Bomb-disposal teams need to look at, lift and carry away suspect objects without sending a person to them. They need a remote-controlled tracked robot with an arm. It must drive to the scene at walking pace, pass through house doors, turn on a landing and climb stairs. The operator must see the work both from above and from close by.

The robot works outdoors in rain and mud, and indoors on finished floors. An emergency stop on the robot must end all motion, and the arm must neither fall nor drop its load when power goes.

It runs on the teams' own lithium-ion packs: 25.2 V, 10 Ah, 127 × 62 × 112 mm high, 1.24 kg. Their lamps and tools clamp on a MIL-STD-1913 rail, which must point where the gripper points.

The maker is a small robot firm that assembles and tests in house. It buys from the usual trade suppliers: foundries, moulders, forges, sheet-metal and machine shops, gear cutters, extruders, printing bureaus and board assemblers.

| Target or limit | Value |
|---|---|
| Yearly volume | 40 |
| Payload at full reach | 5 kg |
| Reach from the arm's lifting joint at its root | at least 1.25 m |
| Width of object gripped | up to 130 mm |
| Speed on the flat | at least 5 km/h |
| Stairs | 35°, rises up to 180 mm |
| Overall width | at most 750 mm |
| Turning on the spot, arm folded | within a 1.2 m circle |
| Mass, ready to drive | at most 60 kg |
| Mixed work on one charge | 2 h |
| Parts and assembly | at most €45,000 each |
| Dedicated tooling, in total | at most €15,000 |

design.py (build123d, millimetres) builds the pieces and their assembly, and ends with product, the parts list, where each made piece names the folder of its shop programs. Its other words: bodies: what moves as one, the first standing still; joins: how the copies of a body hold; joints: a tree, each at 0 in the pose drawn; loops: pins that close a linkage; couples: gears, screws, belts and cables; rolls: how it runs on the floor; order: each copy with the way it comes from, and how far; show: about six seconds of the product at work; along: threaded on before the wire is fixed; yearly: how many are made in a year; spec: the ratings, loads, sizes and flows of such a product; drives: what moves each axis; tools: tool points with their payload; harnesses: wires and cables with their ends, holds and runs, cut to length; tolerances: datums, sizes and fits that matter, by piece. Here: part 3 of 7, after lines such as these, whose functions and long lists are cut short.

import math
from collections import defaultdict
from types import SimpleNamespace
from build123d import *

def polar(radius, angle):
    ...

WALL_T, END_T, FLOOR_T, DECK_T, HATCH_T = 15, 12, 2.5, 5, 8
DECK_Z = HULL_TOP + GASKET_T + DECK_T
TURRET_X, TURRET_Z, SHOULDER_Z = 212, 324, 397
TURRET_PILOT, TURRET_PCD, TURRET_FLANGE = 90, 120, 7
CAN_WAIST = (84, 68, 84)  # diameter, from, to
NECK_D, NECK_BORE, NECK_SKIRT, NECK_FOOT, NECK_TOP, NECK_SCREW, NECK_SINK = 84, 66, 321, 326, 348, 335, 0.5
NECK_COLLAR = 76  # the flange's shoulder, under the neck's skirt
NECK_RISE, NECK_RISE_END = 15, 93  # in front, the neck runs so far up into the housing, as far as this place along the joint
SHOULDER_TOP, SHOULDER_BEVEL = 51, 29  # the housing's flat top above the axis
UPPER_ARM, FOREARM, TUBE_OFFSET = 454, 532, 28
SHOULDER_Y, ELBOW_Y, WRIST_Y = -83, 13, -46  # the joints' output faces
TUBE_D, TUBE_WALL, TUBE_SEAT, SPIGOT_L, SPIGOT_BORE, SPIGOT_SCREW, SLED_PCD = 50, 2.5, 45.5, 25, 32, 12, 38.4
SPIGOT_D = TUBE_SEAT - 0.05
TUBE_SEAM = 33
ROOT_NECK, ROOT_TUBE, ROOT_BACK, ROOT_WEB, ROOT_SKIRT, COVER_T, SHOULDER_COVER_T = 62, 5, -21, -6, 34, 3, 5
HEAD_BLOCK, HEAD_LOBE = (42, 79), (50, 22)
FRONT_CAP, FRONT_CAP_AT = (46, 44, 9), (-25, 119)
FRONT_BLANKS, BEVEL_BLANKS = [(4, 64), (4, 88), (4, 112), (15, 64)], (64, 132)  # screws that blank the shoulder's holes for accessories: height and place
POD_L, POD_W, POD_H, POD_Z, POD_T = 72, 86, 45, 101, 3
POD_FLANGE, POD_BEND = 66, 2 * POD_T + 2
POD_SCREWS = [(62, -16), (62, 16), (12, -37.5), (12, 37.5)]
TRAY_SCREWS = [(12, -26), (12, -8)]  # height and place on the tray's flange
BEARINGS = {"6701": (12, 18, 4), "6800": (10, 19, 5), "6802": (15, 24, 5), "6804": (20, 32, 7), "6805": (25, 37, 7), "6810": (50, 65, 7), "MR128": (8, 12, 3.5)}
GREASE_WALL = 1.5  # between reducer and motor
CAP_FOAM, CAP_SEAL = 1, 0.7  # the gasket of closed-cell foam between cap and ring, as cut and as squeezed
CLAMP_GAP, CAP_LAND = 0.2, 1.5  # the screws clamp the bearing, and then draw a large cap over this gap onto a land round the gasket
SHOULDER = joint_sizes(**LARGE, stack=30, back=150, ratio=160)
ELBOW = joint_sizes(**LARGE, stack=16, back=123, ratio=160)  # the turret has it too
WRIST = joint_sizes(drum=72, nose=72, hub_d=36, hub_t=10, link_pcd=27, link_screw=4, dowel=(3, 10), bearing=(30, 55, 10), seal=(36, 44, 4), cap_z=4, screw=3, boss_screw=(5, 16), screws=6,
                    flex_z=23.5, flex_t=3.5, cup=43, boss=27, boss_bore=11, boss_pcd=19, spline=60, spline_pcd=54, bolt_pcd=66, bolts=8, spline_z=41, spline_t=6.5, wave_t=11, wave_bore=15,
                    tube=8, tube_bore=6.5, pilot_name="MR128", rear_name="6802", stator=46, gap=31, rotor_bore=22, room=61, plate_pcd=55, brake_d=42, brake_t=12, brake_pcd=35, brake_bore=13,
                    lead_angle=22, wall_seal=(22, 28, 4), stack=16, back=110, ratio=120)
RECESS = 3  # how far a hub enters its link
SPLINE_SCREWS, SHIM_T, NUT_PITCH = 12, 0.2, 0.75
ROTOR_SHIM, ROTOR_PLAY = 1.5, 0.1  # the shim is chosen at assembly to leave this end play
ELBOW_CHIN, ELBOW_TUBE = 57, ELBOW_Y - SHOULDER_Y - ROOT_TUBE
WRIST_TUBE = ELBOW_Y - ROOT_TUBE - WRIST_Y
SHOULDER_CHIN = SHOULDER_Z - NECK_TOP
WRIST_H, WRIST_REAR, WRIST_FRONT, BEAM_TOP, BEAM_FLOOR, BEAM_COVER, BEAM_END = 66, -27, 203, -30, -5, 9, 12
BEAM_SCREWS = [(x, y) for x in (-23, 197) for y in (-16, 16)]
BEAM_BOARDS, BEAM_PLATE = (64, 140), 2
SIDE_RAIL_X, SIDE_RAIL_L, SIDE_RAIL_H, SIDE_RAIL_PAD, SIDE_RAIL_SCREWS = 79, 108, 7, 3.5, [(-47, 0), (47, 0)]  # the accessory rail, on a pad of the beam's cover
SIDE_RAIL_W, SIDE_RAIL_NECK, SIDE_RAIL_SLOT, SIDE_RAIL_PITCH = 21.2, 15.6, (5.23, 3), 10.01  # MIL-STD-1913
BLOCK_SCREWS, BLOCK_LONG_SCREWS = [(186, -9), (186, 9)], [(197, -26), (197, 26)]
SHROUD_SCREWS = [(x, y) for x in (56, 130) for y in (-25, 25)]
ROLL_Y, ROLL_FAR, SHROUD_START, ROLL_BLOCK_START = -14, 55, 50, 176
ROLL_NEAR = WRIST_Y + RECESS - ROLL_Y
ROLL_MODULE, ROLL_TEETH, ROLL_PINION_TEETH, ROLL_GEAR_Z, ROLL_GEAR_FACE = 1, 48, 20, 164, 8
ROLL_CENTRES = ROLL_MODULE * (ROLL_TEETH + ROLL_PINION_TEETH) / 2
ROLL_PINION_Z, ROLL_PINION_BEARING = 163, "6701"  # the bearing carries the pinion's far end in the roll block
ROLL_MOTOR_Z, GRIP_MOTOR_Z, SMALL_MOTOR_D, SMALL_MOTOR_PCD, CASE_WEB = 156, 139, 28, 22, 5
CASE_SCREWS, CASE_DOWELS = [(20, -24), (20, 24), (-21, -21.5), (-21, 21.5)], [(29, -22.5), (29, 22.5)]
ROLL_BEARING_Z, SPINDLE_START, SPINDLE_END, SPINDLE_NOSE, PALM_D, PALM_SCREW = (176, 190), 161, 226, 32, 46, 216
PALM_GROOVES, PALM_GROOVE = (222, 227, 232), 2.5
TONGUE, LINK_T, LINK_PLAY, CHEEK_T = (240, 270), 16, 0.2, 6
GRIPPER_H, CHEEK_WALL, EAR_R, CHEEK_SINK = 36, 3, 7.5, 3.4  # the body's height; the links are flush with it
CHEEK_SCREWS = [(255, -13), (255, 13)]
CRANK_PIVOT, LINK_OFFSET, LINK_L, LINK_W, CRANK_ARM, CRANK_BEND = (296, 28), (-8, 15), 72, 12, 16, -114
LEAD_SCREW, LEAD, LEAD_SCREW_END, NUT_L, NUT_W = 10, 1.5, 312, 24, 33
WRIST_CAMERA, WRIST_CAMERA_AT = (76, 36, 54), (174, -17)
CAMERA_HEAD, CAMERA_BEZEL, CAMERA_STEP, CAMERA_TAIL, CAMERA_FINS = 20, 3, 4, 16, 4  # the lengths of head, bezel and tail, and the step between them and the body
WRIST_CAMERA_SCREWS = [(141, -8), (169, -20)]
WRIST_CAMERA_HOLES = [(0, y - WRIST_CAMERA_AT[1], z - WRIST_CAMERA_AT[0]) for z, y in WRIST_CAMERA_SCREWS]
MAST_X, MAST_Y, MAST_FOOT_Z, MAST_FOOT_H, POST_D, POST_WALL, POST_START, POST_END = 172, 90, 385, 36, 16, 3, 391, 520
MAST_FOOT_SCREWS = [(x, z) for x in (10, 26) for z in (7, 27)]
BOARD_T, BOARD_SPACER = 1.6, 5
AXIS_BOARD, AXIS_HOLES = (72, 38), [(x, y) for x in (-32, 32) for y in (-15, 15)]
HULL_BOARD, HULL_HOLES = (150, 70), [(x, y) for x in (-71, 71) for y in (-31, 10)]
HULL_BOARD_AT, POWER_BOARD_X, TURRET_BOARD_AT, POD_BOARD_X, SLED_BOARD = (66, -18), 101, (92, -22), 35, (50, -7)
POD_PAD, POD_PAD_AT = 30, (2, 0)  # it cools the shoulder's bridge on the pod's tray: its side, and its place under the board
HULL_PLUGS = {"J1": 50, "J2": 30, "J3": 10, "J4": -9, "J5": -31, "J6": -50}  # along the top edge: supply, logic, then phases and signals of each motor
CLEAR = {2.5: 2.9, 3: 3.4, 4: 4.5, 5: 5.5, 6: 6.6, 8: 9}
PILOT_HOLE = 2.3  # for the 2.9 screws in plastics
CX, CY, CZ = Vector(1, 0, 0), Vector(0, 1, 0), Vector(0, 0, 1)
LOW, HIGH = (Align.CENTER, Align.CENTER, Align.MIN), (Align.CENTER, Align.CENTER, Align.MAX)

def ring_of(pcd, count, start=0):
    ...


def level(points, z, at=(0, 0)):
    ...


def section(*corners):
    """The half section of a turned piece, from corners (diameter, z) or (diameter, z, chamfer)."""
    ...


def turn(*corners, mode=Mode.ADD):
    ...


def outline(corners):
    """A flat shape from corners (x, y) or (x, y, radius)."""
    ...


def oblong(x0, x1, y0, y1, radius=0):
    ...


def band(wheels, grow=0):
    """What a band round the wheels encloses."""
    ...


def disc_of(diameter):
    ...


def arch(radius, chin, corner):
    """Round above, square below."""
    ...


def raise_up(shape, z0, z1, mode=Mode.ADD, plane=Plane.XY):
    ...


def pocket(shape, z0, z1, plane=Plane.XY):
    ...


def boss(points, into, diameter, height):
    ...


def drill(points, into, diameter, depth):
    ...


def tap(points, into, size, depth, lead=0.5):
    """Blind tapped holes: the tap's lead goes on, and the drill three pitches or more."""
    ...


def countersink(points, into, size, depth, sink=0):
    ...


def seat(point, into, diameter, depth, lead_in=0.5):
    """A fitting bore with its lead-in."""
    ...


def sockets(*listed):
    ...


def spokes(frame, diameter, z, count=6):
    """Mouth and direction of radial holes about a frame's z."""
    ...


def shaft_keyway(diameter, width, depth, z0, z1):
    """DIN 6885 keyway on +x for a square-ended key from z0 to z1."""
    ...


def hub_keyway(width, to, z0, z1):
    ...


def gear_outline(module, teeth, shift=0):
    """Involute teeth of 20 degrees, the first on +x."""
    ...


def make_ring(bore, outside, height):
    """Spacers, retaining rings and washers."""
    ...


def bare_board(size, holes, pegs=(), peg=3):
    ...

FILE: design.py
def make_hull_drive_board():
    return bare_board(HULL_BOARD, HULL_HOLES, [(HULL_PLUGS[ref], HULL_BOARD[1] / 2 - 4.2) for ref in ("J2", "J4", "J6")])


def make_axis_board():
    return bare_board(AXIS_BOARD, AXIS_HOLES)


def make_thermal_pad():
    with BuildPart() as pad:
        Box(120, 22, 1, align=LOW)
    return pad.part


def make_pod_thermal_pad():
    """As squeezed between board and tray."""
    with BuildPart() as pad:
        Box(POD_PAD, POD_PAD, BOARD_SPACER, align=LOW)
    return pad.part


# ================================================================ strain wave joints
def joint_ring(j):
    """It holds the crossed roller bearing and centres the circular spline. Where the cap's screws clamp that too, a land takes what the bearing does not."""
    front, outside, shoulder = j.cap_end + CAP_SEAL, j.bearing[1], j.bearing[1] - 0.7 * j.bearing[2]
    land = j.cap_end + CLAMP_GAP
    nose = [(j.gasket_room, front), (j.gasket_room, land), (j.nose, land, 0.4), (j.nose, j.step), (j.drum, j.step, 0.8)] if j.through_spline else [(j.drum, front, 0.4)]
    back = j.face - 0.2 * j.through_spline
    with BuildPart() as ring:
        turn((outside, front, 0.5), *nose, (j.drum, back, 0.8 if j.through_spline else 0.4), (j.spline, back, 0.4), (j.spline, j.spline_z), (j.cup + 3.5, j.spline_z, 0.5),
             (j.cup + 3.5, j.bearing_end + 3), (shoulder, j.bearing_end + 3), (shoulder, j.bearing_end), (outside, j.bearing_end))
        drill(level(bolt_holes(j), front), CZ, CLEAR[j.screw], back - front)
        if not j.through_spline:
            tap(level(spline_holes(j), j.spline_z), -CZ, j.screw, 2 * j.screw + 1)
    return ring.part


def bolt_holes(j):
    return ring_of(j.bolt_pcd, j.bolts, 180 / j.bolts)


def spline_holes(j):
    return ring_of(j.spline_pcd, SPLINE_SCREWS, 180 / SPLINE_SCREWS)


def link_holes(j):
    return ring_of(j.link_pcd, 6, 30)


def dowel_holes(j):
    return ring_of(j.link_pcd, 3)


def joint_cap(j):
    """Centred on the bearing's outer ring, it clamps that and carries the seal. The screws' heads lie in counterbores, or on a rebate where the rim is too narrow."""
    outside, seal_end, heads = j.bearing[1], j.cap_z + j.seal[2], j.cap_z + j.screw + 0.2
    press, lip, rebate = outside - 0.7 * j.bearing[2], j.seal[1] - 4, j.bolt_pcd - 2 * j.screw - 1
    rim = [(j.nose, j.cap_z, 0.5)] if j.through_spline else [(rebate, j.cap_z, 0.5), (rebate, heads), (j.nose, heads, 0.4)]
    with BuildPart() as cap:
        turn((j.seal[1], j.cap_z, 0.5), *rim, (j.nose, j.cap_end, 0.4), (outside + 0.03, j.cap_end, 0.4), (outside + 0.03, j.hub_t), (press, j.hub_t), (press, j.hub_t - 0.5), (lip, j.hub_t - 0.5), (lip, seal_end), (j.seal[1], seal_end))
        drill(level(bolt_holes(j), j.cap_z), CZ, CLEAR[j.screw], j.cap_end - j.cap_z)
        if j.through_spline:
            drill(level(bolt_holes(j), j.cap_z), CZ, 2 * j.screw, heads - j.cap_z)
    return cap.part


def cap_gasket(j):
    """It seals the split between cap and ring, and keeps their screw holes from the bearing. It is soft, and takes none of the screws' force."""
    with BuildPart() as gasket:
        raise_up(disc_of(j.gasket_room - 0.8) - disc_of(j.bearing[1] + 1), 0, CAP_FOAM)
        drill(level(bolt_holes(j), 0), CZ, j.screw + 0.2, CAP_FOAM)
    return gasket.part


def grease_wall(j):
    """The circular spline's screws clamp it. Its seal runs on the wave generator's hub and keeps the grease in the reducer."""
    bore, front, seal_end = j.wall_seal[1], j.wall_seal_z, j.wall_seal_z + j.wall_seal[2]
    with BuildPart() as wall:
        turn((bore, front, 0.3), (j.cup + 1, front), (j.cup + 1, j.spline_end), (j.spline - 0.03, j.spline_end, 0.3), (j.spline - 0.03, j.wall_end, 0.3), (bore + 3, j.wall_end), (bore + 3, seal_end + 0.7, 0.3),
             (bore - 2, seal_end + 0.7), (bore - 2, seal_end), (bore, seal_end))
        drill(level(spline_holes(j), j.spline_end), CZ, CLEAR[j.screw], GREASE_WALL)
    return wall.part


def rotor_shim(j):
    """It bears on the rear bearing's outer ring only."""
    bore, outside, _ = j.rear
    return make_ring(outside - 0.3 * (outside - bore), outside - 0.1, ROTOR_SHIM)


def joint_hub(j):
    """A ring nut clamps the bearing's inner ring against its shoulder; three dowels carry the torque to the link."""
    bore, cable, face, land = j.bearing[0], j.boss_bore - 4, j.flex_z - SHIM_T, min(j.land, j.hub_d - 1)
    pilot_end = j.flex_z + j.flex_t / 2 - 0.1
    with BuildPart() as hub:
        turn((cable, 0, j.boss_bore / 5), (j.hub_d - 0.03, 0, 0.8), (j.hub_d - 0.03, j.hub_t - 0.5), (land, j.hub_t - 0.5), (land, j.hub_t), (bore, j.hub_t), (bore, j.bearing_end - 0.8), (j.thread - 1.2, j.bearing_end - 0.8),
             (j.thread - 1.2, j.bearing_end + 0.4), (j.thread, j.bearing_end + 0.4), (j.thread, face, 0.4), (j.boss_bore - 0.02, face), (j.boss_bore - 0.02, pilot_end, 0.4), (cable, pilot_end))
        tap(level(link_holes(j), 0), CZ, j.link_screw, j.link_screw + 2)
        drill(level(dowel_holes(j), 0), CZ, j.dowel[0] - 0.02, j.dowel[1] / 2 + 1)
        tap(level(ring_of(j.boss_pcd, j.screws), face), -CZ, j.boss_screw[0], 2 * j.boss_screw[0])
    return hub.part


def ring_nut(j):
    """Fine thread; it is tightened by four pin holes and set with threadlocker."""
    with BuildPart() as nut:
        turn((j.thread, j.bearing_end), (j.land, j.bearing_end, 0.3), (j.land, j.nut_end, 0.3), (j.thread, j.nut_end))
        drill(level(ring_of((j.thread + j.land) / 2, 4), j.nut_end), -CZ, 2.5, j.nut_end - j.bearing_end)
    return nut.part


def friction_shim(j):
    """Between hub and flexspline; their screws hold the peak torque without it, and twice that with it."""
    with BuildPart() as shim:
        turn((j.boss_bore + 0.4, j.flex_z - SHIM_T), (j.boss - 1, j.flex_z - SHIM_T), (j.boss - 1, j.flex_z), (j.boss_bore + 0.4, j.flex_z))
        drill(level(ring_of(j.boss_pcd, j.screws), j.flex_z), -CZ, CLEAR[j.boss_screw[0]], SHIM_T)
    return shim.part


def cable_tube(j):
    """Its flange is the flexspline's washer, and its pilot in the flexspline centres the rotor's front bearing. It keeps the cables off the rotor and turns the output encoder ring."""
    start, pilot = j.flex_z + j.flex_t, j.flex_z + j.flex_t / 2 + 0.1
    with BuildPart() as tube:
        turn((j.tube_bore, pilot, 1), (j.boss_bore - 0.02, pilot, 0.3), (j.boss_bore - 0.02, start), (j.boss, start, 0.5), (j.boss, j.washer_end, 0.5), (j.tube + 2, j.washer_end), (j.tube + 2, j.pilot_z), (j.tube, j.pilot_z), (j.tube, j.pilot_z + 6), (j.tube - 0.2, j.pilot_z + 7), (j.tube - 0.2, j.end, 0.2), (j.tube_bore, j.end, 0.4))
        drill(level(ring_of(j.boss_pcd, j.screws), start), CZ, CLEAR[j.boss_screw[0]], j.flex_t)
    return tube.part


def rotor_shaft(j):
    wave_end, bearing, end = j.spline_z + j.wave_t, j.brake_z - 1.5 - j.rear[2], j.encoder_z + 3
    groove = [(j.wave_bore, j.spline_z - 1.1), (j.wave_bore - 0.8, j.spline_z - 1.1), (j.wave_bore - 0.8, j.spline_z), (j.wave_bore, j.spline_z)]
    with BuildPart() as shaft:
        turn((j.pilot[1], j.pilot_z, 0.3), (j.wave_bore, j.pilot_z, 0.4), *groove, (j.wave_bore, wave_end), (j.wave_hub - 2, wave_end), (j.wave_hub - 2, wave_end + 1), (j.rotor_bore + 3, wave_end + 1), (j.rotor_bore + 3, j.stack_z), (j.rotor_bore - 0.04, j.stack_z), (j.rotor_bore - 0.04, j.stack_end, 0.5),
             (j.rear[0] + 3, j.stack_end), (j.rear[0] + 3, bearing - ROTOR_PLAY), (j.rear[0], bearing - ROTOR_PLAY), (j.rear[0], bearing + j.rear[2], 0.3), (j.brake_bore - 0.04, bearing + j.rear[2]), (j.brake_bore - 0.04, end, 0.4), (j.tube + 1, end),
             (j.tube + 1, j.pilot_z + j.pilot[2] + 1), (j.pilot[1] - 1.6, j.pilot_z + j.pilot[2] + 1), (j.pilot[1] - 1.6, j.pilot_z + j.pilot[2]), (j.pilot[1], j.pilot_z + j.pilot[2]))
        shaft_keyway(j.wave_bore, 2, 1.2, j.spline_z + 1.5, j.spline_z + 9.5)
        pocket(oblong(j.brake_bore / 2 - 1, j.drum, -j.drum, j.drum), bearing + j.rear[2], end)  # flat that drives the brake disc
    return shaft.part


def motor_plate(j):
    """The rear bearing is pressed in against a shim on its floor, and takes the wave generator's rearward thrust; the cable tube's shoulder takes the forward one. The boss centres the brake."""
    bearing = j.brake_z - 1.5 - j.rear[2]
    floor, seat_d = bearing + j.rear[2] + ROTOR_SHIM, j.rear[1] - 0.02
    with BuildPart() as plate:
        turn((seat_d, bearing, 0.4), (j.rear[1] + 5, bearing, 0.5), (j.rear[1] + 5, j.plate_z), (j.room - 0.05, j.plate_z, 0.5), (j.room - 0.05, j.brake_z, 0.3), (j.brake_pilot - 0.03, j.brake_z),
             (j.brake_pilot - 0.03, floor + 1.5, 0.3), (j.rear[1] - 4, floor + 1.5), (j.rear[1] - 4, floor), (seat_d, floor))
        drill(level(ring_of(j.plate_pcd, 4, 45), j.brake_z), -CZ, CLEAR[j.screw - 1 if j.screw > 3 else 2.5], 5)
        drill(level(ring_of(j.brake_pcd, 3, 60), j.brake_z), -CZ, 3, j.brake_z - j.plate_z)
        drill([(j.lead_r, 0, j.brake_z)], -CZ, 7, 5)  # for the motor's leads
    return plate.part


def plate_screw(j):
    return 3 if j.screw > 3 else 2.5


def motor_room(j, end):
    """What every drum has inside: seats for circular spline and grease wall, stator and motor plate, and their screws."""
    floor = j.wall_end if j.through_spline else j.wall_end + j.screw + 0.5
    turn((0, j.face), (j.spline + 1, j.face), (j.spline, j.face + 0.5), (j.spline, floor), (j.stator - 3, floor), (j.stator - 3, j.stack_z), (j.stator + 0.05, j.stack_z), (j.stator + 0.05, j.stack_end),
         (j.plate_pcd - 6, j.stack_end), (j.plate_pcd - 6, j.plate_z), (j.room, j.plate_z), (j.room, end), (0, end), mode=Mode.SUBTRACT)
    tap(level(bolt_holes(j), floor if j.through_spline else j.face), CZ, j.screw, 3 * j.screw)
    tap(level(ring_of(j.plate_pcd, 4, 45), j.plate_z), -CZ, plate_screw(j), 6.5)


def link_face(j, web):
    """Where a link takes a joint's hub."""
    seat((0, 0, RECESS), -CZ, j.hub_d, RECESS)
    drill([(0, 0, 0)], -CZ, j.boss_bore + 2, web)
    drill(level(link_holes(j), 0), -CZ, CLEAR[j.link_screw], web)
    drill(level(dowel_holes(j), 0), -CZ, j.dowel[0] + 0.05, web)


def with_spigot(body, frame, depth, sled=False):
    """Adds the stub that an arm tube is screwed on, along the frame's z; its bore goes depth into the body."""
    inward = frame.position - (frame * Pos(0, 0, 1)).position
    with BuildPart() as piece:
        add(body)
        add(frame * Solid.revolve(section((0, 0), (SPIGOT_D, 0), (SPIGOT_D, SPIGOT_L, 0.8), (0, SPIGOT_L)), 360, Axis.Z))
        drill([(frame * Pos(0, 0, SPIGOT_L)).position], inward, SPIGOT_BORE, SPIGOT_L + depth)
        for mouth, into in spokes(frame, SPIGOT_D, SPIGOT_SCREW):
            drill([mouth], into, 5, 8)
        if sled:
            tap([(frame * Pos(x, y, SPIGOT_L)).position for x, y in ring_of(SLED_PCD, 2, 90)], inward, 3, 7)
    return piece.part


def along_x(x, y, z):
    return Location(Plane((x, y, z), x_dir=CY, z_dir=CX))


ROOT_SPIGOT = along_x(ROOT_NECK, 0, ROOT_TUBE)
ELBOW_SPIGOT = along_x(ELBOW.drum / 2, -TUBE_OFFSET, ELBOW_TUBE)
HEAD_SPIGOT = along_x(HEAD_BLOCK[1], TUBE_OFFSET, WRIST_TUBE)
ROOT_BORE, ELBOW_BORE, HEAD_BORE = ROOT_NECK - ELBOW.drum / 2, 12, HEAD_BLOCK[1] - HEAD_BLOCK[0] - 3
COVER_PCD = (ELBOW.drum + ELBOW.room) / 2


def circular_spline(j):
    with BuildPart() as ring:
        turn((j.cup + 0.15, j.spline_z), (j.spline - 0.02, j.spline_z, 0.5), (j.spline - 0.02, j.spline_end, 0.5), (j.cup + 0.15, j.spline_end))
        drill(level(spline_holes(j), j.spline_z), CZ, CLEAR[j.screw], j.spline_t)
    return ring.part


def flexspline(j):
    low, lip = j.flex_z, j.spline_end - 0.3
    with BuildPart() as cup:
        turn((j.boss_bore, low), (j.boss, low), (j.boss, low + 0.6), (j.cup - 0.8, low + 0.6, 2.4), (j.cup - 0.8, j.spline_z - 1), (j.cup, j.spline_z), (j.cup, lip), (j.cup - 2.4, lip), (j.cup - 2.4, low + 1.4, 2), (j.boss, low + 1.4), (j.boss, low + j.flex_t), (j.boss_bore, low + j.flex_t))
        drill(level(ring_of(j.boss_pcd, j.screws), low), CZ, CLEAR[j.boss_screw[0]], j.flex_t)
    return cup.part


def wave_generator(j):
    end, top = j.spline_z + j.wave_t, j.spline_end - 0.5
    with BuildPart() as plug:
        turn((j.wave_bore + 0.02, j.spline_z, 0.2), (j.cup - 2.5, j.spline_z, 0.5), (j.cup - 2.5, top), (j.cup - 7, top), (j.cup - 7, top - 2), (j.cup - 14, top - 2), (j.cup - 14, top), (j.wave_hub, top), (j.wave_hub, end, 0.4), (j.wave_bore + 0.02, end, 0.4))
        hub_keyway(2, j.wave_bore / 2 + 1, j.spline_z, end)
    return plug.part


def stator(j):
    """Lamination stack with the end windings."""
    with BuildPart() as stack:
        turn((j.gap, j.stack_z), (j.gap + 1, j.stack_z), (j.gap + 1, j.stack_z - 4, 1.2), (j.stator - 5, j.stack_z - 4, 1.2), (j.stator - 5, j.stack_z), (j.stator, j.stack_z), (j.stator, j.stack_end), (j.stator - 5, j.stack_end),
             (j.stator - 5, j.stack_end + 4, 1.2), (j.gap + 1, j.stack_end + 4, 1.2), (j.gap + 1, j.stack_end), (j.gap, j.stack_end))
        raise_up(oblong(j.stator / 2 - 5, j.plate_pcd / 2 - 3.5, -3, 3), j.stack_end + 1, j.stack_end + 4)  # the leads leave here
    return stack.part


def rotor(j):
    with BuildPart() as ring:
        turn((j.rotor_bore, j.stack_z), (j.gap - 1.2, j.stack_z), (j.gap - 1.2, j.stack_end), (j.rotor_bore, j.stack_end))
    return ring.part


def brake_body(j):
    with BuildPart() as body:
        turn((j.brake_bore + 6.2, j.brake_z), (j.brake_d, j.brake_z), (j.brake_d, j.brake_z + 2), (j.brake_d - 2, j.brake_z + 2), (j.brake_d - 2, j.brake_z + 4), (j.brake_d, j.brake_z + 4), (j.brake_d, j.encoder_z, 0.5), (j.brake_bore + 6.2, j.encoder_z))
        drill([(0, 0, j.brake_z)], CZ, j.brake_pilot, 2)
        drill([(0, 0, j.encoder_z)], -CZ, j.brake_pilot, 1.2)
        drill(level(ring_of(j.brake_pcd, 3, 60), j.brake_z), CZ, CLEAR[3], j.brake_t)
        sockets(j.brake_socket)
    return body.part


def brake_disc(j):
    with BuildPart() as hub:
        with BuildSketch(Plane.XY.offset(j.brake_z - 1.5)):
            Circle(j.brake_bore / 2 + 3)
            Circle(j.brake_bore / 2, mode=Mode.SUBTRACT)
            with Locations((j.brake_bore / 2, 0)):
                Rectangle(1.95, j.brake_bore / 2)
        extrude(amount=j.brake_t + 2)
    return hub.part


def encoder_reader(j):
    with BuildPart() as reader:
        turn((j.brake_bore + 8, j.encoder_z - 1), (j.brake_pilot - 0.03, j.encoder_z - 1, 0.3), (j.brake_pilot - 0.03, j.encoder_z), (j.brake_d, j.encoder_z), (j.brake_d, j.end, 0.5), (j.brake_bore + 8, j.end))
        drill(level(ring_of(j.brake_pcd, 3, 60), j.encoder_z), CZ, CLEAR[3], j.end - j.encoder_z)
        sockets(j.encoder_socket)
    return reader.part


def encoder_ring(j, output):
    bore, z = (j.tube - 0.16, j.end - 3) if output else (j.brake_bore, j.encoder_z + 0.5)
    with BuildPart() as ring:
        turn((bore, z), (j.brake_bore + 7.6, z), (j.brake_bore + 7.6, z + 2.5), (bore, z + 2.5))
    return ring.part


def make_large_joint_ring():
    return joint_ring(ELBOW)


def make_large_joint_cap():
    return joint_cap(ELBOW)


def make_large_cap_gasket():
    return cap_gasket(ELBOW)


def make_large_grease_wall():
    return grease_wall(ELBOW)


def make_large_joint_hub():
    return joint_hub(ELBOW)


def make_large_ring_nut():
    return ring_nut(ELBOW)


def make_large_motor_plate():
    return motor_plate(ELBOW)


def make_large_rotor_shaft():
    return rotor_shaft(ELBOW)


def make_large_cable_tube():
    return cable_tube(ELBOW)


def make_shoulder_rotor_shaft():
    return rotor_shaft(SHOULDER)


def make_shoulder_cable_tube():
    return cable_tube(SHOULDER)

def make_small_joint_ring():
    return joint_ring(WRIST)


def make_small_joint_cap():
    return joint_cap(WRIST)


def make_small_cap_gasket():
    return cap_gasket(WRIST)


def make_small_grease_wall():
    return grease_wall(WRIST)


def make_small_joint_hub():
    return joint_hub(WRIST)


def make_small_ring_nut():
    return ring_nut(WRIST)


def make_small_motor_plate():
    return motor_plate(WRIST)


def make_small_rotor_shaft():
    return rotor_shaft(WRIST)


def make_small_cable_tube():
    return cable_tube(WRIST)


# ================================================================ turret and shoulder
def make_turret_can():
    """The turret's motor housing; z runs down, as in its joint."""
    deck, (waist, start, end) = TURRET_Z - DECK_Z, CAN_WAIST
    with BuildPart() as can:
        turn((0, ELBOW.face), (ELBOW.drum, ELBOW.face, 0.8), (ELBOW.drum, start), (waist, start), (waist, end), (ELBOW.drum, end),
             (ELBOW.drum, deck - TURRET_FLANGE), (TURRET_PCD + 14, deck - TURRET_FLANGE, 0.5), (TURRET_PCD + 14, deck, 0.5), (TURRET_PILOT, deck), (TURRET_PILOT, deck + DECK_T, 1), (0, deck + DECK_T))
        motor_room(ELBOW, deck + DECK_T)
        drill(level(ring_of(TURRET_PCD, 8, 22.5), deck), -CZ, CLEAR[5], TURRET_FLANGE)
    return can.part


def make_turret_flange():
    """It sits on the turret's hub, and the shoulder housing is pushed over it."""
    foot, top = TURRET_Z - NECK_FOOT, TURRET_Z - NECK_TOP + 4
    with BuildPart() as flange:
        turn((0, RECESS), (NECK_COLLAR, RECESS, 0.5), (NECK_COLLAR, foot, 0.5), (NECK_BORE - 0.04, foot), (NECK_BORE - 0.04, top, 1), (52, top, 1), (52, ROOT_WEB), (0, ROOT_WEB))
        link_face(ELBOW, -ROOT_WEB)
        for mouth, into in spokes(Location(), NECK_BORE, TURRET_Z - NECK_SCREW):
            drill([mouth], into, 5, 8)
    return flange.part


NECK = Location(Plane((0, -SHOULDER_CHIN, -SHOULDER_Y), x_dir=CX, z_dir=-CY))  # its z runs down from the housing's bottom
SHOULDER_COVER_SCREWS = [polar(COVER_PCD / 2, a) for a in (45, 135, 180)] + [(x, 4.5 - SHOULDER_CHIN) for x in (-42, 0, 42)]
FRONT_CAP_SCREWS = [(a * (FRONT_CAP[0] / 2 - 4), b * (FRONT_CAP[1] / 2 - 4)) for a in (-1, 1) for b in (-1, 1)]
FRONT_CAP_FRAME = Location(Plane((-SHOULDER.drum / 2, *FRONT_CAP_AT), x_dir=CZ, z_dir=-CX))
BEVEL_MIDDLE = ((SHOULDER_BEVEL - SHOULDER.drum) / 2, SHOULDER_TOP - SHOULDER_BEVEL / 2)
DRUM_HOLES = [(Vector(-SHOULDER.drum / 2, y, z), CX) for y, z in FRONT_BLANKS] + [(Vector(*BEVEL_MIDDLE, z), Vector(polar(1, -45))) for z in BEVEL_BLANKS]
NECK_HOLES = spokes(NECK, NECK_D, NECK_TOP - NECK_SCREW)
POD_FRAME = Location(Plane((SHOULDER.drum / 2, -SHOULDER_CHIN, POD_Z), x_dir=CX, z_dir=CY))  # x to the rear, z up


def shoulder_outline(corner=0):
    """Flat on top, with a broad bevel to each side."""
    half = SHOULDER.drum / 2
    side = [(half, -SHOULDER_CHIN, corner), (half, SHOULDER_TOP - SHOULDER_BEVEL, 6), (half - SHOULDER_BEVEL, SHOULDER_TOP, 6)]
    return outline(side + [(-x, y, r) for x, y, r in reversed(side)])


def beside_neck():
    with BuildSketch() as step:
        add(oblong(-SHOULDER.drum, 0, 0, NECK_RISE_END))
        with Locations((0, -SHOULDER_Y)):
            Circle(NECK_D / 2, mode=Mode.SUBTRACT)
        fillet(step.vertices().group_by(Axis.Y)[-1].sort_by(Axis.X)[-1], 5.2)
    return step.face()


def shoulder_drum():
    """x to the rear, y up, z along the joint."""
    j = SHOULDER
    with BuildPart() as drum:
        raise_up(shoulder_outline(), j.face, j.back)
        motor_room(j, j.back)
        pocket(arch(j.room / 2 + 0.3, SHOULDER_CHIN - 8, 10), j.brake_z, j.back)
        tap(level(SHOULDER_COVER_SCREWS, j.back), -CZ, 4, 7)
    return drum.part


def make_shoulder_housing():
    """Its neck's skirt covers the turret flange and the drive's cap, and its screws lie flush."""
    j, step = SHOULDER, beside_neck()
    with BuildPart() as housing:
        add(shoulder_drum())
        boss([NECK.position], -CY, NECK_D, NECK_TOP - NECK_SKIRT)
        pocket(step, SHOULDER_CHIN - NECK_RISE, SHOULDER_CHIN, Plane.XZ)
        drill([(NECK * Pos(0, 0, NECK_TOP - NECK_SKIRT)).position], CY, NECK_COLLAR + 0.6, NECK_FOOT - NECK_SKIRT)
        seat((NECK * Pos(0, 0, NECK_TOP - NECK_FOOT)).position, CY, NECK_BORE, NECK_TOP - NECK_FOOT - 3, 0.8)
        pocket(oblong(-8, 8, -SHOULDER_Y - 6, -SHOULDER_Y + 32, 4.2), SHOULDER_CHIN - 5, SHOULDER_CHIN + 4, Plane.XZ)  # the cables' way from the turret
        pocket(oblong(-8, 8, j.brake_z + 0.5, -SHOULDER_Y + 32, 4.2), SHOULDER_CHIN - 9, SHOULDER_CHIN, Plane.XZ)
        for mouth, into in NECK_HOLES:
            countersink([mouth], into, 5, 10, NECK_SINK)
        pocket(oblong(-28, -6, 110, 134, 6), j.room / 2 - 2, j.drum / 2, Plane.YZ)  # window to the pod
        pocket(oblong(-12, 12, -11, 11, 6), -10, 0, Plane(FRONT_CAP_FRAME))  # window to thread the cables
        tap([(FRONT_CAP_FRAME * Pos(*p)).position for p in FRONT_CAP_SCREWS], CX, 3, 5)
        tap([(POD_FRAME * Pos(0, -y, z)).position for z, y in TRAY_SCREWS], -CX, 4, 8)
        for mouth, into in DRUM_HOLES:
            tap([mouth], into, 3, 5, lead=0.8)
    return housing.part


MAST_FOOT_HOLES = [(TURRET_X - MAST_X - x, MAST_FOOT_Z + z - SHOULDER_Z) for x, z in MAST_FOOT_SCREWS]


def make_shoulder_cover():
    """It carries the mast."""
    with BuildPart() as cover:
        raise_up(shoulder_outline(3), 0, SHOULDER_COVER_T)
        drill(level(SHOULDER_COVER_SCREWS, 0), CZ, CLEAR[4], SHOULDER_COVER_T)
        drill(level(MAST_FOOT_HOLES, 0), CZ, CLEAR[5], SHOULDER_COVER_T)
    return cover.part


def make_front_cap():
    length, width, height = FRONT_CAP
    with BuildPart() as cap:
        raise_up(oblong(-length / 2, length / 2, -width / 2, width / 2, 4), 0, height)
        pocket(oblong(-14, 14, -13, 13, 6), 0, height - 2.5)
        drill(level(FRONT_CAP_SCREWS, 0), CZ, CLEAR[3], height)
        drill(level(FRONT_CAP_SCREWS, height), -CZ, 6, 3)
    return cap.part


POD_BOARD_HOLES = [(POD_BOARD_X + y, x) for x, y in AXIS_HOLES]
POD_GLAND, POD_VENT = (38, -12), (60, 0)


def pod_plan(inset=0, start=0):
    return outline([(start, inset - POD_W / 2), (POD_L - inset, inset - POD_W / 2, 20 - inset), (POD_L - inset, POD_W / 2 - inset, 20 - inset), (start, POD_W / 2 - inset)])


def make_pod_tray():
    with BuildPart() as tray:
        raise_up(pod_plan(0, POD_BEND), 0, POD_T)
        raise_up(outline([(0, 19), (0, 0, 2 * POD_T), (POD_BEND, 0), (POD_BEND, POD_T), (POD_T, POD_T, POD_T), (POD_T, 19)]), -POD_FLANGE / 2, POD_FLANGE / 2, plane=Plane.XZ)
        drill([(0, -y, z) for z, y in TRAY_SCREWS], CX, CLEAR[4], POD_T)
        drill(level(POD_SCREWS + POD_BOARD_HOLES, 0), CZ, 3, POD_T)
        drill([(*POD_VENT, 0)], CZ, 8.3, POD_T)
    return tray.part


def make_pod_hood():
    """It covers the shoulder's axis board; two feet close the corners beside the tray's flange."""
    with BuildPart() as hood:
        raise_up(pod_plan(), POD_T, POD_H)
        fillet(hood.edges().group_by(Axis.Z)[-1].sort_by(Axis.X)[1:], 6)
        pocket(pod_plan(2.5), POD_T, POD_H - 4)
        foot = outline([(0, 0), (POD_BEND - 0.1, 0), (POD_BEND - 0.1, POD_T), (POD_SCREWS[2][0], POD_T), (POD_SCREWS[2][0], POD_BEND + 2), (0, POD_BEND + 2)])
        for side in (-1, 1):
            raise_up(foot, *sorted((side * (POD_FLANGE / 2 + 0.5), side * POD_W / 2)), plane=Plane.XZ)
        boss(level(POD_SCREWS, POD_T), CZ, 7, POD_H - POD_T - 3)
        for x, y in POD_SCREWS[:2]:
            raise_up(oblong(x + 2, POD_L - 1, y - 1, y + 1), POD_T, POD_H - 4)
        drill(level(POD_SCREWS, POD_H), -CZ, CLEAR[3], POD_H)
        drill(level(POD_SCREWS, POD_H), -CZ, 6.2, 3)
        drill([(*POD_GLAND, POD_H)], -CZ, 8.3, 4)
    return hood.part


# ================================================================ arm
def root_outline():
    neck = TUBE_D / 2 + 1.5
    with BuildSketch() as plan:
        Circle(ELBOW.drum / 2)
        add(oblong(0, ROOT_NECK, -neck, neck))
        fillet(plan.vertices().filter_by(lambda v: 0 < v.X < ROOT_NECK), 9)
    return plan.face()


def root_body():
    """The start of upper arm and forearm: a skirt over the joint's nose, and a room in which the cables turn into the tube."""
    with BuildPart() as root:
        raise_up(root_outline(), ROOT_BACK, ROOT_SKIRT)
        drill([(0, 0, ROOT_SKIRT)], -CZ, ELBOW.nose + 2, ROOT_SKIRT - RECESS)
        with BuildSketch(Plane.XY.offset(ROOT_BACK)) as room:
            Circle(ELBOW.room / 2)
            add(oblong(0, ROOT_NECK - 4, -11, 11, 6))
        extrude(amount=ROOT_WEB - ROOT_BACK, mode=Mode.SUBTRACT)
        link_face(ELBOW, -ROOT_WEB)
        tap(level(ring_of(COVER_PCD, 4, 45), ROOT_BACK), CZ, 4, 7)
    return root.part


def make_arm_root():
    return with_spigot(root_body(), ROOT_SPIGOT, ROOT_BORE)


def make_root_cover():
    with BuildPart() as cover:
        raise_up(root_outline(), 0, COVER_T)
        drill(level(ring_of(COVER_PCD, 4, 45), 0), CZ, CLEAR[4], COVER_T)
    return cover.part


UPPER_TUBE, FOREARM_TUBE = UPPER_ARM - ROOT_NECK - ELBOW.drum / 2, FOREARM - ROOT_NECK - HEAD_BLOCK[1]


def arm_tube(length):
    """Its ends are bored to fit the spigots, and set off by a seam."""
    with BuildPart() as tube:
        turn((TUBE_D - 2 * TUBE_WALL, 0), (TUBE_D, 0, 0.3), (TUBE_D, length, 0.3), (TUBE_D - 2 * TUBE_WALL, length))
        for z, into in ((0, CZ), (length, -CZ)):
            seat((0, 0, z), into, TUBE_SEAT, SPIGOT_L + 1)
        for z in (TUBE_SEAM, length - TUBE_SEAM):
            pocket(disc_of(TUBE_D + 1) - disc_of(TUBE_D - 0.5), z - 0.5, z + 0.5)
        for z in (SPIGOT_SCREW, length - SPIGOT_SCREW):
            for mouth, into in spokes(Location(), TUBE_D, z):
                drill([mouth], into, CLEAR[5], 2 * TUBE_WALL)
    return tube.part


def make_upper_arm_tube():
    return arm_tube(UPPER_TUBE)


def make_forearm_tube():
    return arm_tube(FOREARM_TUBE)


ELBOW_COVER_SCREWS = [polar(COVER_PCD / 2, a) for a in (18, 66, 114, 162)] + [(x, -18) for x in (-COVER_PCD / 2, COVER_PCD / 2)] + [(x, 5 - ELBOW_CHIN) for x in (-42, 0, 42)]


def elbow_body():
    """x toward the shoulder, y up, z along the joint."""
    j = ELBOW
    with BuildPart() as housing:
        raise_up(arch(j.drum / 2, ELBOW_CHIN, 0), j.face, j.back)
        motor_room(j, j.back)
        pocket(arch(j.room / 2 + 0.3, ELBOW_CHIN - 10, 10), j.brake_z, j.back)
        tap(level(ELBOW_COVER_SCREWS, j.back), -CZ, 4, 7)
    return housing.part


def make_elbow_housing():
    return with_spigot(elbow_body(), ELBOW_SPIGOT, ELBOW_BORE, sled=True)


def make_elbow_cover():
    with BuildPart() as cover:
        raise_up(arch(ELBOW.drum / 2, ELBOW_CHIN, 4), 0, COVER_T)
        drill(level(ELBOW_COVER_SCREWS, 0), CZ, CLEAR[4], COVER_T)
    return cover.part


HEAD_DROP = [(0, 0, WRIST.drum / 2), (*HEAD_LOBE, 17)]
HEAD_COVER_SCREWS = [polar((WRIST.drum + WRIST.room) / 4, a) for a in (100, 170, 240, 305)] + [(HEAD_LOBE[0] + 12.5, HEAD_LOBE[1] + 5.5)]


def head_body():
    """The end of the forearm with the pitch motor; x toward the elbow, z along the joint."""
    j, (x0, x1), half = WRIST, HEAD_BLOCK, TUBE_D / 2 + 1
    low, high = TUBE_OFFSET - half, TUBE_OFFSET + half
    with BuildPart() as head:
        raise_up(band([(0, 0, j.drum / 2), (x1, low, 0), (x1, high, 0), (x0, high, 0)]), j.face, WRIST_TUBE + half)
        raise_up(oblong(x0, x1, low, high), WRIST_TUBE - half, j.face)
        raise_up(band(HEAD_DROP), WRIST_TUBE + half, j.back)
        motor_room(j, j.back)
        pocket(band([(0, 0, j.room / 2 + 0.3), (*HEAD_LOBE, 10.5)]), j.brake_z, j.back)
        drill([(*HEAD_LOBE, j.back)], -CZ, 20, j.back - WRIST_TUBE - 4)
        tap(level(HEAD_COVER_SCREWS, j.back), -CZ, 2.5, 6)
    return head.part


def make_wrist_head():
    return with_spigot(head_body(), HEAD_SPIGOT, HEAD_BORE, sled=True)


def make_head_cover():
    with BuildPart() as cover:
        raise_up(band(HEAD_DROP), 0, COVER_T)
        drill(level(HEAD_COVER_SCREWS, 0), CZ, CLEAR[2.5], COVER_T)
    return cover.part


SLED_FRAME = Location(Plane((0, SLED_BOARD[1], SLED_BOARD[0]), x_dir=CZ, z_dir=CY))  # the board's place on the sled


def make_board_sled():
    """It carries an axis board inside an arm tube."""
    rim, shelf, posts = TUBE_D - 2 * TUBE_WALL - 0.8, SLED_BOARD[1] - 3, [(SLED_FRAME * Pos(*p)).position for p in AXIS_HOLES]
    end = SLED_BOARD[0] + AXIS_BOARD[0] / 2
    with BuildPart() as sled:
        raise_up(outline([(-18, shelf), (-18, shelf - 2.5), (-16.5, shelf - 4), (16.5, shelf - 4), (18, shelf - 2.5), (18, shelf)]), 0, end)
        turn((SPIGOT_BORE + 1, 0), (rim, 0), (rim, 4), (SPIGOT_BORE + 1, 4))
        boss(posts, -CY, 5.8, 3)
        drill(posts, -CY, PILOT_HOLE, 8)
        drill(level(ring_of(SLED_PCD, 2, 90), 4), -CZ, CLEAR[3], 4)
    return sled.part


# ================================================================ wrist
BEAM_BOARD_HOLES = [(at + x, y) for at in BEAM_BOARDS for x, y in AXIS_HOLES]
BEAM_STUDS = [(WRIST_REAR, y, -19) for y in (-25, 25)]
BEAM_GLAND = (WRIST_FRONT, 0, -19)


def make_wrist_beam():
    """x along the link, z along the pitch axis. It holds the boards for roll and grip."""
    half = WRIST_H / 2
    with BuildPart() as beam:
        raise_up(oblong(WRIST_REAR, WRIST_FRONT, -half, half, 3), BEAM_TOP, RECESS)
        pocket(oblong(WRIST_REAR + 8, WRIST_FRONT - BEAM_END, 3 - half, half - 3, 6.5), BEAM_TOP, BEAM_FLOOR)
        pocket(oblong(22, 182, 3 - half, half - 3, 6.5), BEAM_FLOOR, 0)
        for at in BEAM_BOARDS:
            for x, y in AXIS_HOLES:
                if 40 < at + x < 160:
                    raise_up(oblong(sum(BEAM_BOARDS) / 2 - 10, sum(BEAM_BOARDS) / 2 + 10, y - 3.5, y + 3.5, 3.5), BEAM_FLOOR, 0)
                else:
                    boss([(at + x, y, BEAM_FLOOR)], CZ, 7, -BEAM_FLOOR)
        for side in (-1, 1):
            pocket(oblong(66, 120, side * 25 - 4, side * 25 + 4, 4), 0, RECESS)  # the motors' leads pass here
        link_face(WRIST, -BEAM_FLOOR)
        drill(level(BEAM_BOARD_HOLES, RECESS), -CZ, 3, RECESS - BEAM_FLOOR)
        drill(level(SHROUD_SCREWS, RECESS), -CZ, CLEAR[3], RECESS)
        drill(level(BLOCK_SCREWS + BLOCK_LONG_SCREWS, RECESS), -CZ, CLEAR[4], RECESS - BEAM_TOP)
        drill(level(BLOCK_LONG_SCREWS, BEAM_TOP), CZ, 7.5, 6)
        tap(level(BEAM_SCREWS, BEAM_TOP), CZ, 3, 7)
        drill(BEAM_STUDS, CX, 4, 10)
        drill([BEAM_GLAND], -CX, 8, BEAM_END)
    return beam.part


def make_beam_cover():
    half = WRIST_H / 2
    with BuildPart() as cover:
        raise_up(oblong(WRIST_REAR, WRIST_FRONT, -half, half, 3), -BEAM_COVER, 0)
        fillet(cover.edges().group_by(Axis.Z)[0].filter_by(Axis.X), 2.5)
        raise_up(outline([(-half, 1), (-half, -BEAM_COVER, 8), (half, -BEAM_COVER, 8), (half, 1)]), WRIST_REAR, WRIST_FRONT, Mode.INTERSECT, Plane.YZ)
        pocket(outline([(3 - half, 1), (3 - half, 2.5 - BEAM_COVER, 5.5), (half - 3, 2.5 - BEAM_COVER, 5.5), (half - 3, 1)]), WRIST_REAR + 8, WRIST_FRONT - 12, Plane.YZ)
        drill(level(BEAM_SCREWS, 0), -CZ, CLEAR[3], BEAM_COVER)
        raise_up(Pos(SIDE_RAIL_X, 0) * oblong(-SIDE_RAIL_L / 2, SIDE_RAIL_L / 2, -SIDE_RAIL_NECK / 2, SIDE_RAIL_NECK / 2), -BEAM_COVER - SIDE_RAIL_PAD, -BEAM_COVER)
        drill(level(SIDE_RAIL_SCREWS, -BEAM_COVER - SIDE_RAIL_PAD, (SIDE_RAIL_X, 0)), CZ, PILOT_HOLE, BEAM_COVER)
    return cover.part


def make_accessory_rail():
    """MIL-STD-1913, with nine slots; x along it."""
    neck, wide, (slot, depth) = SIDE_RAIL_NECK / 2, SIDE_RAIL_W / 2, SIDE_RAIL_SLOT
    side = [(neck, 0), (neck, 1), (wide, 1 + wide - neck), (wide, SIDE_RAIL_H - wide + neck), (neck, SIDE_RAIL_H)]
    with BuildPart() as rail:
        raise_up(outline(side + [(-y, z) for y, z in reversed(side)]), -SIDE_RAIL_L / 2, SIDE_RAIL_L / 2, plane=Plane.YZ)
        with Locations((0, 0, SIDE_RAIL_H)), GridLocations(SIDE_RAIL_PITCH, 0, 9, 1):
            Box(slot, SIDE_RAIL_W, depth, align=HIGH, mode=Mode.SUBTRACT)
        drill(level(SIDE_RAIL_SCREWS, SIDE_RAIL_H), -CZ, CLEAR[3], SIDE_RAIL_H)
        drill(level(SIDE_RAIL_SCREWS, SIDE_RAIL_H), -CZ, 6, depth)
    return rail.part


def make_beam_plate():
    """It closes the beam's rear end under the thumb screws; x runs across the beam, y along the pitch axis."""
    with BuildPart() as plate:
        raise_up(oblong(3 - WRIST_H / 2, WRIST_H / 2 - 3, BEAM_TOP - BEAM_COVER + 2, RECESS, 4), 0, BEAM_PLATE)
        drill([(y, z, 0) for x, y, z in BEAM_STUDS], CZ, CLEAR[4], BEAM_PLATE)
    return plate.part


def wrist_section(inset=0):
    """Across the roll axis; x = ROLL_NEAR lies on the beam."""
    half = WRIST_H / 2 - inset
    return outline([(ROLL_NEAR, -half), (ROLL_FAR - inset, -half, 8 - inset), (ROLL_FAR - inset, half, 8 - inset), (ROLL_NEAR, half)])


def make_roll_block():
    """z is the roll axis. Two bearings 6805 and a seal 28 x 38 x 5; the pinion's bearing is pressed in, 0.02 tight."""
    rear, front = ROLL_BEARING_Z
    _, outside, width = BEARINGS[ROLL_PINION_BEARING]
    with BuildPart() as block:
        raise_up(wrist_section(), ROLL_BLOCK_START, WRIST_FRONT)
        drill([(0, 0, rear)], CZ, 34, WRIST_FRONT - rear)
        seat((0, 0, rear), CZ, 37, 7)
        seat((0, 0, WRIST_FRONT), -CZ, 38, 5)
        drill([(0, 0, front)], CZ, 37, 9)
        seat((ROLL_CENTRES, 0, ROLL_BLOCK_START), CZ, outside - 0.02, width, 0.3)
        drill([(ROLL_CENTRES, 0, ROLL_BLOCK_START)], CZ, outside - 2, WRIST_FRONT - 7 - ROLL_BLOCK_START)
        for side in (-1, 1):
            pocket(oblong(-14, 14, side * 21.5, side * (WRIST_H / 2 - 2.5), 4.2), ROLL_BLOCK_START, WRIST_FRONT - 4)
            pocket(oblong(34, ROLL_FAR - 4, side * 12, side * (WRIST_H / 2 - 3.5), 4.2), ROLL_BLOCK_START, WRIST_FRONT - 4)
        tap(level(CASE_SCREWS, ROLL_BLOCK_START), CZ, 4, 7)
        drill(level(CASE_DOWELS, ROLL_BLOCK_START), CZ, 2.98, 6)
        tap([(ROLL_NEAR, y, z) for z, y in BLOCK_SCREWS + BLOCK_LONG_SCREWS], CX, 4, 9.5)
    return block.part


def make_gear_case():
    """It covers the roll gears and carries both gearmotors; two dowels place it on the roll block."""
    floor = ROLL_MOTOR_Z + CASE_WEB
    with BuildPart() as case:
        raise_up(outline([(-28.5, -29, 5), (26, -29, 8), (51.5, -14, 12), (51.5, 14, 12), (26, 29, 8), (-28.5, 29, 5)]), ROLL_MOTOR_Z, ROLL_BLOCK_START)
        boss([(0, 0, GRIP_MOTOR_Z)], CZ, 37, ROLL_MOTOR_Z - GRIP_MOTOR_Z)
        drill([(0, 0, ROLL_BLOCK_START)], -CZ, 52, ROLL_BLOCK_START - floor)
        drill([(ROLL_CENTRES, 0, ROLL_BLOCK_START)], -CZ, 31, ROLL_BLOCK_START - floor)
        drill([(0, 0, floor)], -CZ, 31, floor - GRIP_MOTOR_Z - CASE_WEB)
        for x, z in ((0, GRIP_MOTOR_Z), (ROLL_CENTRES, ROLL_MOTOR_Z)):
            drill([(x, 0, z)], CZ, 13, CASE_WEB)
            countersink(level(ring_of(SMALL_MOTOR_PCD, 2, 90), z + CASE_WEB, (x, 0)), -CZ, 3, CASE_WEB)
        drill(level(CASE_SCREWS, ROLL_MOTOR_Z), CZ, CLEAR[4], ROLL_BLOCK_START - ROLL_MOTOR_Z)
        drill(level(CASE_DOWELS, ROLL_BLOCK_START), -CZ, 3.05, 6)
    return case.part


def make_wrist_shroud():
    """The cover over both gearmotors, open toward the beam; it carries the wrist camera."""
    with BuildPart() as shroud:
        raise_up(wrist_section(), SHROUD_START, ROLL_BLOCK_START)
        raise_up(oblong(ROLL_NEAR + 3, ROLL_FAR - 14, WRIST_H / 2 - 1, WRIST_H / 2 + 3, 1), SHROUD_START + 37, ROLL_BLOCK_START)  # the raised plate on top
        pocket(wrist_section(3), SHROUD_START + 3, ROLL_BLOCK_START)
        boss([(ROLL_NEAR, y, z) for z, y in SHROUD_SCREWS], CX, 11, 11)
        drill([(ROLL_NEAR, y, z) for z, y in SHROUD_SCREWS], CX, PILOT_HOLE, 9)
        drill([(ROLL_FAR, y, z) for z, y in WRIST_CAMERA_SCREWS], -CX, CLEAR[3], 3)
    return shroud.part


def make_wrist_camera():
    """Camera and lamp on a sole plate, in three steps: a head with a screwed bezel, a finned body, and a low tail for the lead. Its side lies on x = 0, and it looks along z."""
    length, height, width = WRIST_CAMERA
    front, neck, tail, half, step = length / 2, length / 2 - CAMERA_HEAD, CAMERA_TAIL - length / 2, height / 2, CAMERA_STEP
    with BuildPart() as camera:
        raise_up(oblong(0, width, -half, step - half, 1), -front, neck)
        raise_up(oblong(0, width - 4 * step, step - half, half - step, 2), -front, tail)
        raise_up(oblong(0, width - 2 * step, step - half, half - step / 2, 2), tail, neck)
        for k in range(CAMERA_FINS):
            raise_up(oblong(width - 3 * step, width - step / 2, step - half, half - step, 1), tail + 3 + 9 * k, tail + 7 + 9 * k)
        raise_up(oblong(0, width, -half, half, 3), neck, front - CAMERA_BEZEL - 1)
        raise_up(oblong(3, width - 1, 1 - half, half - 1, 2), neck, front)
        raise_up(oblong(4, width, -half, half, 3), front - CAMERA_BEZEL, front)
        boss([(x, y, front) for x in (8, width - 4) for y in (4 - half, half - 4)], CZ, 4.5, 1.2)  # screw heads
        boss([(22, 0, front)], CZ, 22, 2.5)
        drill([(22, 0, front + 2.5)], -CZ, 17, 4)
        drill([(42, y, front) for y in (-6, 6)], -CZ, 9, 1.5)
        drill(WRIST_CAMERA_HOLES, CX, 3, 7)
    return camera.part


def small_gearmotor(length):
    diameter = SMALL_MOTOR_D
    with BuildPart() as case:
        turn((0, -length), (diameter - 2, -length, 1), (diameter - 2, -36), (diameter, -36), (diameter, 0, 0.5), (12.95, 0), (12.95, 2), (6.1, 2), (6.1, -10), (0, -10))
        drill(level(ring_of(SMALL_MOTOR_PCD, 2, 90), 0), -CZ, 3, 6)
    return case.part


def small_gearmotor_shaft(tongue):
    with BuildPart() as shaft:
        turn((0, -9.9), (6, -9.9), (6, 15, 0.4), (0, 15))
        if tongue:
            for side in (-1, 1):
                pocket(oblong(side * 4 - 2.02, side * 4 + 2.02, -4, 4), 5, 15)
        else:
            shaft_keyway(6, 2, 1.2, 7, 15)
    return shaft.part


def make_roll_pinion():
    """Its journal slides into a bearing in the roll block, so that it does not hang on the gearmotor's shaft alone."""
    bore, _, width = BEARINGS[ROLL_PINION_BEARING]
    face, end = ROLL_GEAR_FACE + 2, ROLL_BLOCK_START + width - ROLL_PINION_Z
    with BuildPart() as pinion:
        raise_up(gear_outline(ROLL_MODULE, ROLL_PINION_TEETH), 0, face)
        turn((0, face), (bore - 0.01, face), (bore - 0.01, end, 0.8), (0, end))
        seat((0, 0, 0), CZ, 5.98, end, 0.3)
        hub_keyway(2, 4, 0, end)
    return pinion.part


def make_roll_gear():
    length = ROLL_BLOCK_START - ROLL_GEAR_Z
    with BuildPart() as gear:
        raise_up(gear_outline(ROLL_MODULE, ROLL_TEETH), 0, ROLL_GEAR_FACE)
        turn((0, ROLL_GEAR_FACE), (34, ROLL_GEAR_FACE), (34, length - 2), (30, length), (0, length))
        seat((0, 0, 0), CZ, 25, length)
        hub_keyway(4, 14.3, 0, length)
    return gear.part


def make_roll_spindle():
    shoulder = ROLL_BEARING_Z[1] + 7
    with BuildPart() as spindle:
        turn((LEAD_SCREW + 0.1, SPINDLE_START, 0.4), (25, SPINDLE_START, 0.5), (25, ROLL_GEAR_Z - 1.3), (23.9, ROLL_GEAR_Z - 1.3), (23.9, ROLL_GEAR_Z), (25, ROLL_GEAR_Z), (25, shoulder), (28, shoulder, 0.4), (28, WRIST_FRONT + 1),
             (SPINDLE_NOSE - 0.03, WRIST_FRONT + 1, 0.4), (SPINDLE_NOSE - 0.03, SPINDLE_END, 0.8), (LEAD_SCREW + 0.1, SPINDLE_END, 0.4))
        shaft_keyway(25, 4, 2.5, ROLL_GEAR_Z + 2, ROLL_GEAR_Z + 10)
        for mouth, into in spokes(Location(), SPINDLE_NOSE, PALM_SCREW, 4):
            tap([mouth], into, 4, 6.5)
    return spindle.part


def make_lead_screw():
    """M10 x 1.5. The gearmotor's tongue drives it by the slot in its collar, which bears on the thrust bearing."""
    collar, start = SPINDLE_START - 4, GRIP_MOTOR_Z + CASE_WEB + 2
    with BuildPart() as screw:
        turn((0, start), (20, start, 0.5), (20, collar), (LEAD_SCREW, collar), (LEAD_SCREW, SPINDLE_END + 0.1), (9, SPINDLE_END + 0.1), (9, SPINDLE_END + 1.2), (LEAD_SCREW, SPINDLE_END + 1.2), (LEAD_SCREW, LEAD_SCREW_END, 1), (0, LEAD_SCREW_END))
        pocket(oblong(-2.05, 2.05, -11, 11), start, GRIP_MOTOR_Z + 15.5)
    return screw.part


def make_thrust_bearing():
    """The needle cage and the standing washer; the turning washer lies under them."""
    with BuildPart() as cage:
        turn((LEAD_SCREW + 0.2, 1), (23.5, 1), (23.5, 3), (24, 3), (24, 4), (LEAD_SCREW + 0.2, 4))
    return cage.part


def make_palm():
    """The gripper's ribbed neck, with a tongue between the cheeks."""
    grooves = [c for z in PALM_GROOVES for c in ((PALM_D, z), (PALM_D - 4, z), (PALM_D - 4, z + PALM_GROOVE), (PALM_D, z + PALM_GROOVE))]
    with BuildPart() as palm:
        turn((SPINDLE_NOSE, WRIST_FRONT + 2, 0.5), (PALM_D, WRIST_FRONT + 2, 1), *grooves, (PALM_D, TONGUE[1], 1), (LEAD_SCREW + 1, TONGUE[1]),
             (LEAD_SCREW + 1, SPINDLE_END + 4), (18, SPINDLE_END + 4), (18, SPINDLE_END), (SPINDLE_NOSE, SPINDLE_END))
        for side in (-1, 1):
            pocket(oblong(-PALM_D, PALM_D, side * (LINK_T + LINK_PLAY) / 2, side * PALM_D), *TONGUE)
        drill([(x, PALM_D / 2, z) for z, x in CHEEK_SCREWS], -CY, 5, PALM_D)
        for mouth, into in spokes(Location(), PALM_D, PALM_SCREW, 4):
            drill([mouth], into, CLEAR[4], 9)
    return palm.part


LINK_PIVOT = (CRANK_PIVOT[0] + LINK_OFFSET[0], CRANK_PIVOT[1] + LINK_OFFSET[1])


def make_gripper_cheek():
    """Half of the gripper's body: x along the link, z = 0 on the palm's tongue. Its walls meet the other half's, and the links lie in its two steps."""
    (x, y), middle = LINK_PIVOT, (LINK_T + LINK_PLAY) / 2
    wide, top, rear = y + EAR_R, GRIPPER_H / 2 - middle, TONGUE[0]
    flank = [(rear, 27, 2), (253, 29, 10), (266, wide, 6)]
    plate = flank + [(x + 4, wide, EAR_R), (307, 26, 8), (322, 22, 4), (322, 0)]
    block = flank + [(x - 13, wide), (x - 13, 34, 8.5), (296, 19, 12), (322, 13, 3), (322, 0)]
    inside = [(x - 2, wide - CHEEK_WALL), (268, wide - CHEEK_WALL, 6.5), (255, 26.5, 10), (rear, PALM_D / 2 + 0.5)]
    both = lambda side: outline([(c[0], -c[1], *c[2:]) for c in side[:-1]] + side[-2::-1])
    with BuildPart() as cheek:
        raise_up(both(plate), 0, CHEEK_T)
        raise_up(both(block), CHEEK_T, top)
        for side in (-1, 1):
            raise_up(outline([(c[0], side * c[1], *c[2:]) for c in flank + [(x - 2, wide)] + inside]), 0.05 - middle, 0)
        drill(level(CHEEK_SCREWS, 0), CZ, CLEAR[5], top)
        drill(level(CHEEK_SCREWS, top), -CZ, 10, CHEEK_SINK)
        drill([(x, s * y, 0) for x, y in (CRANK_PIVOT, LINK_PIVOT) for s in (-1, 1)], CZ, 5.98, top)
    return cheek.part
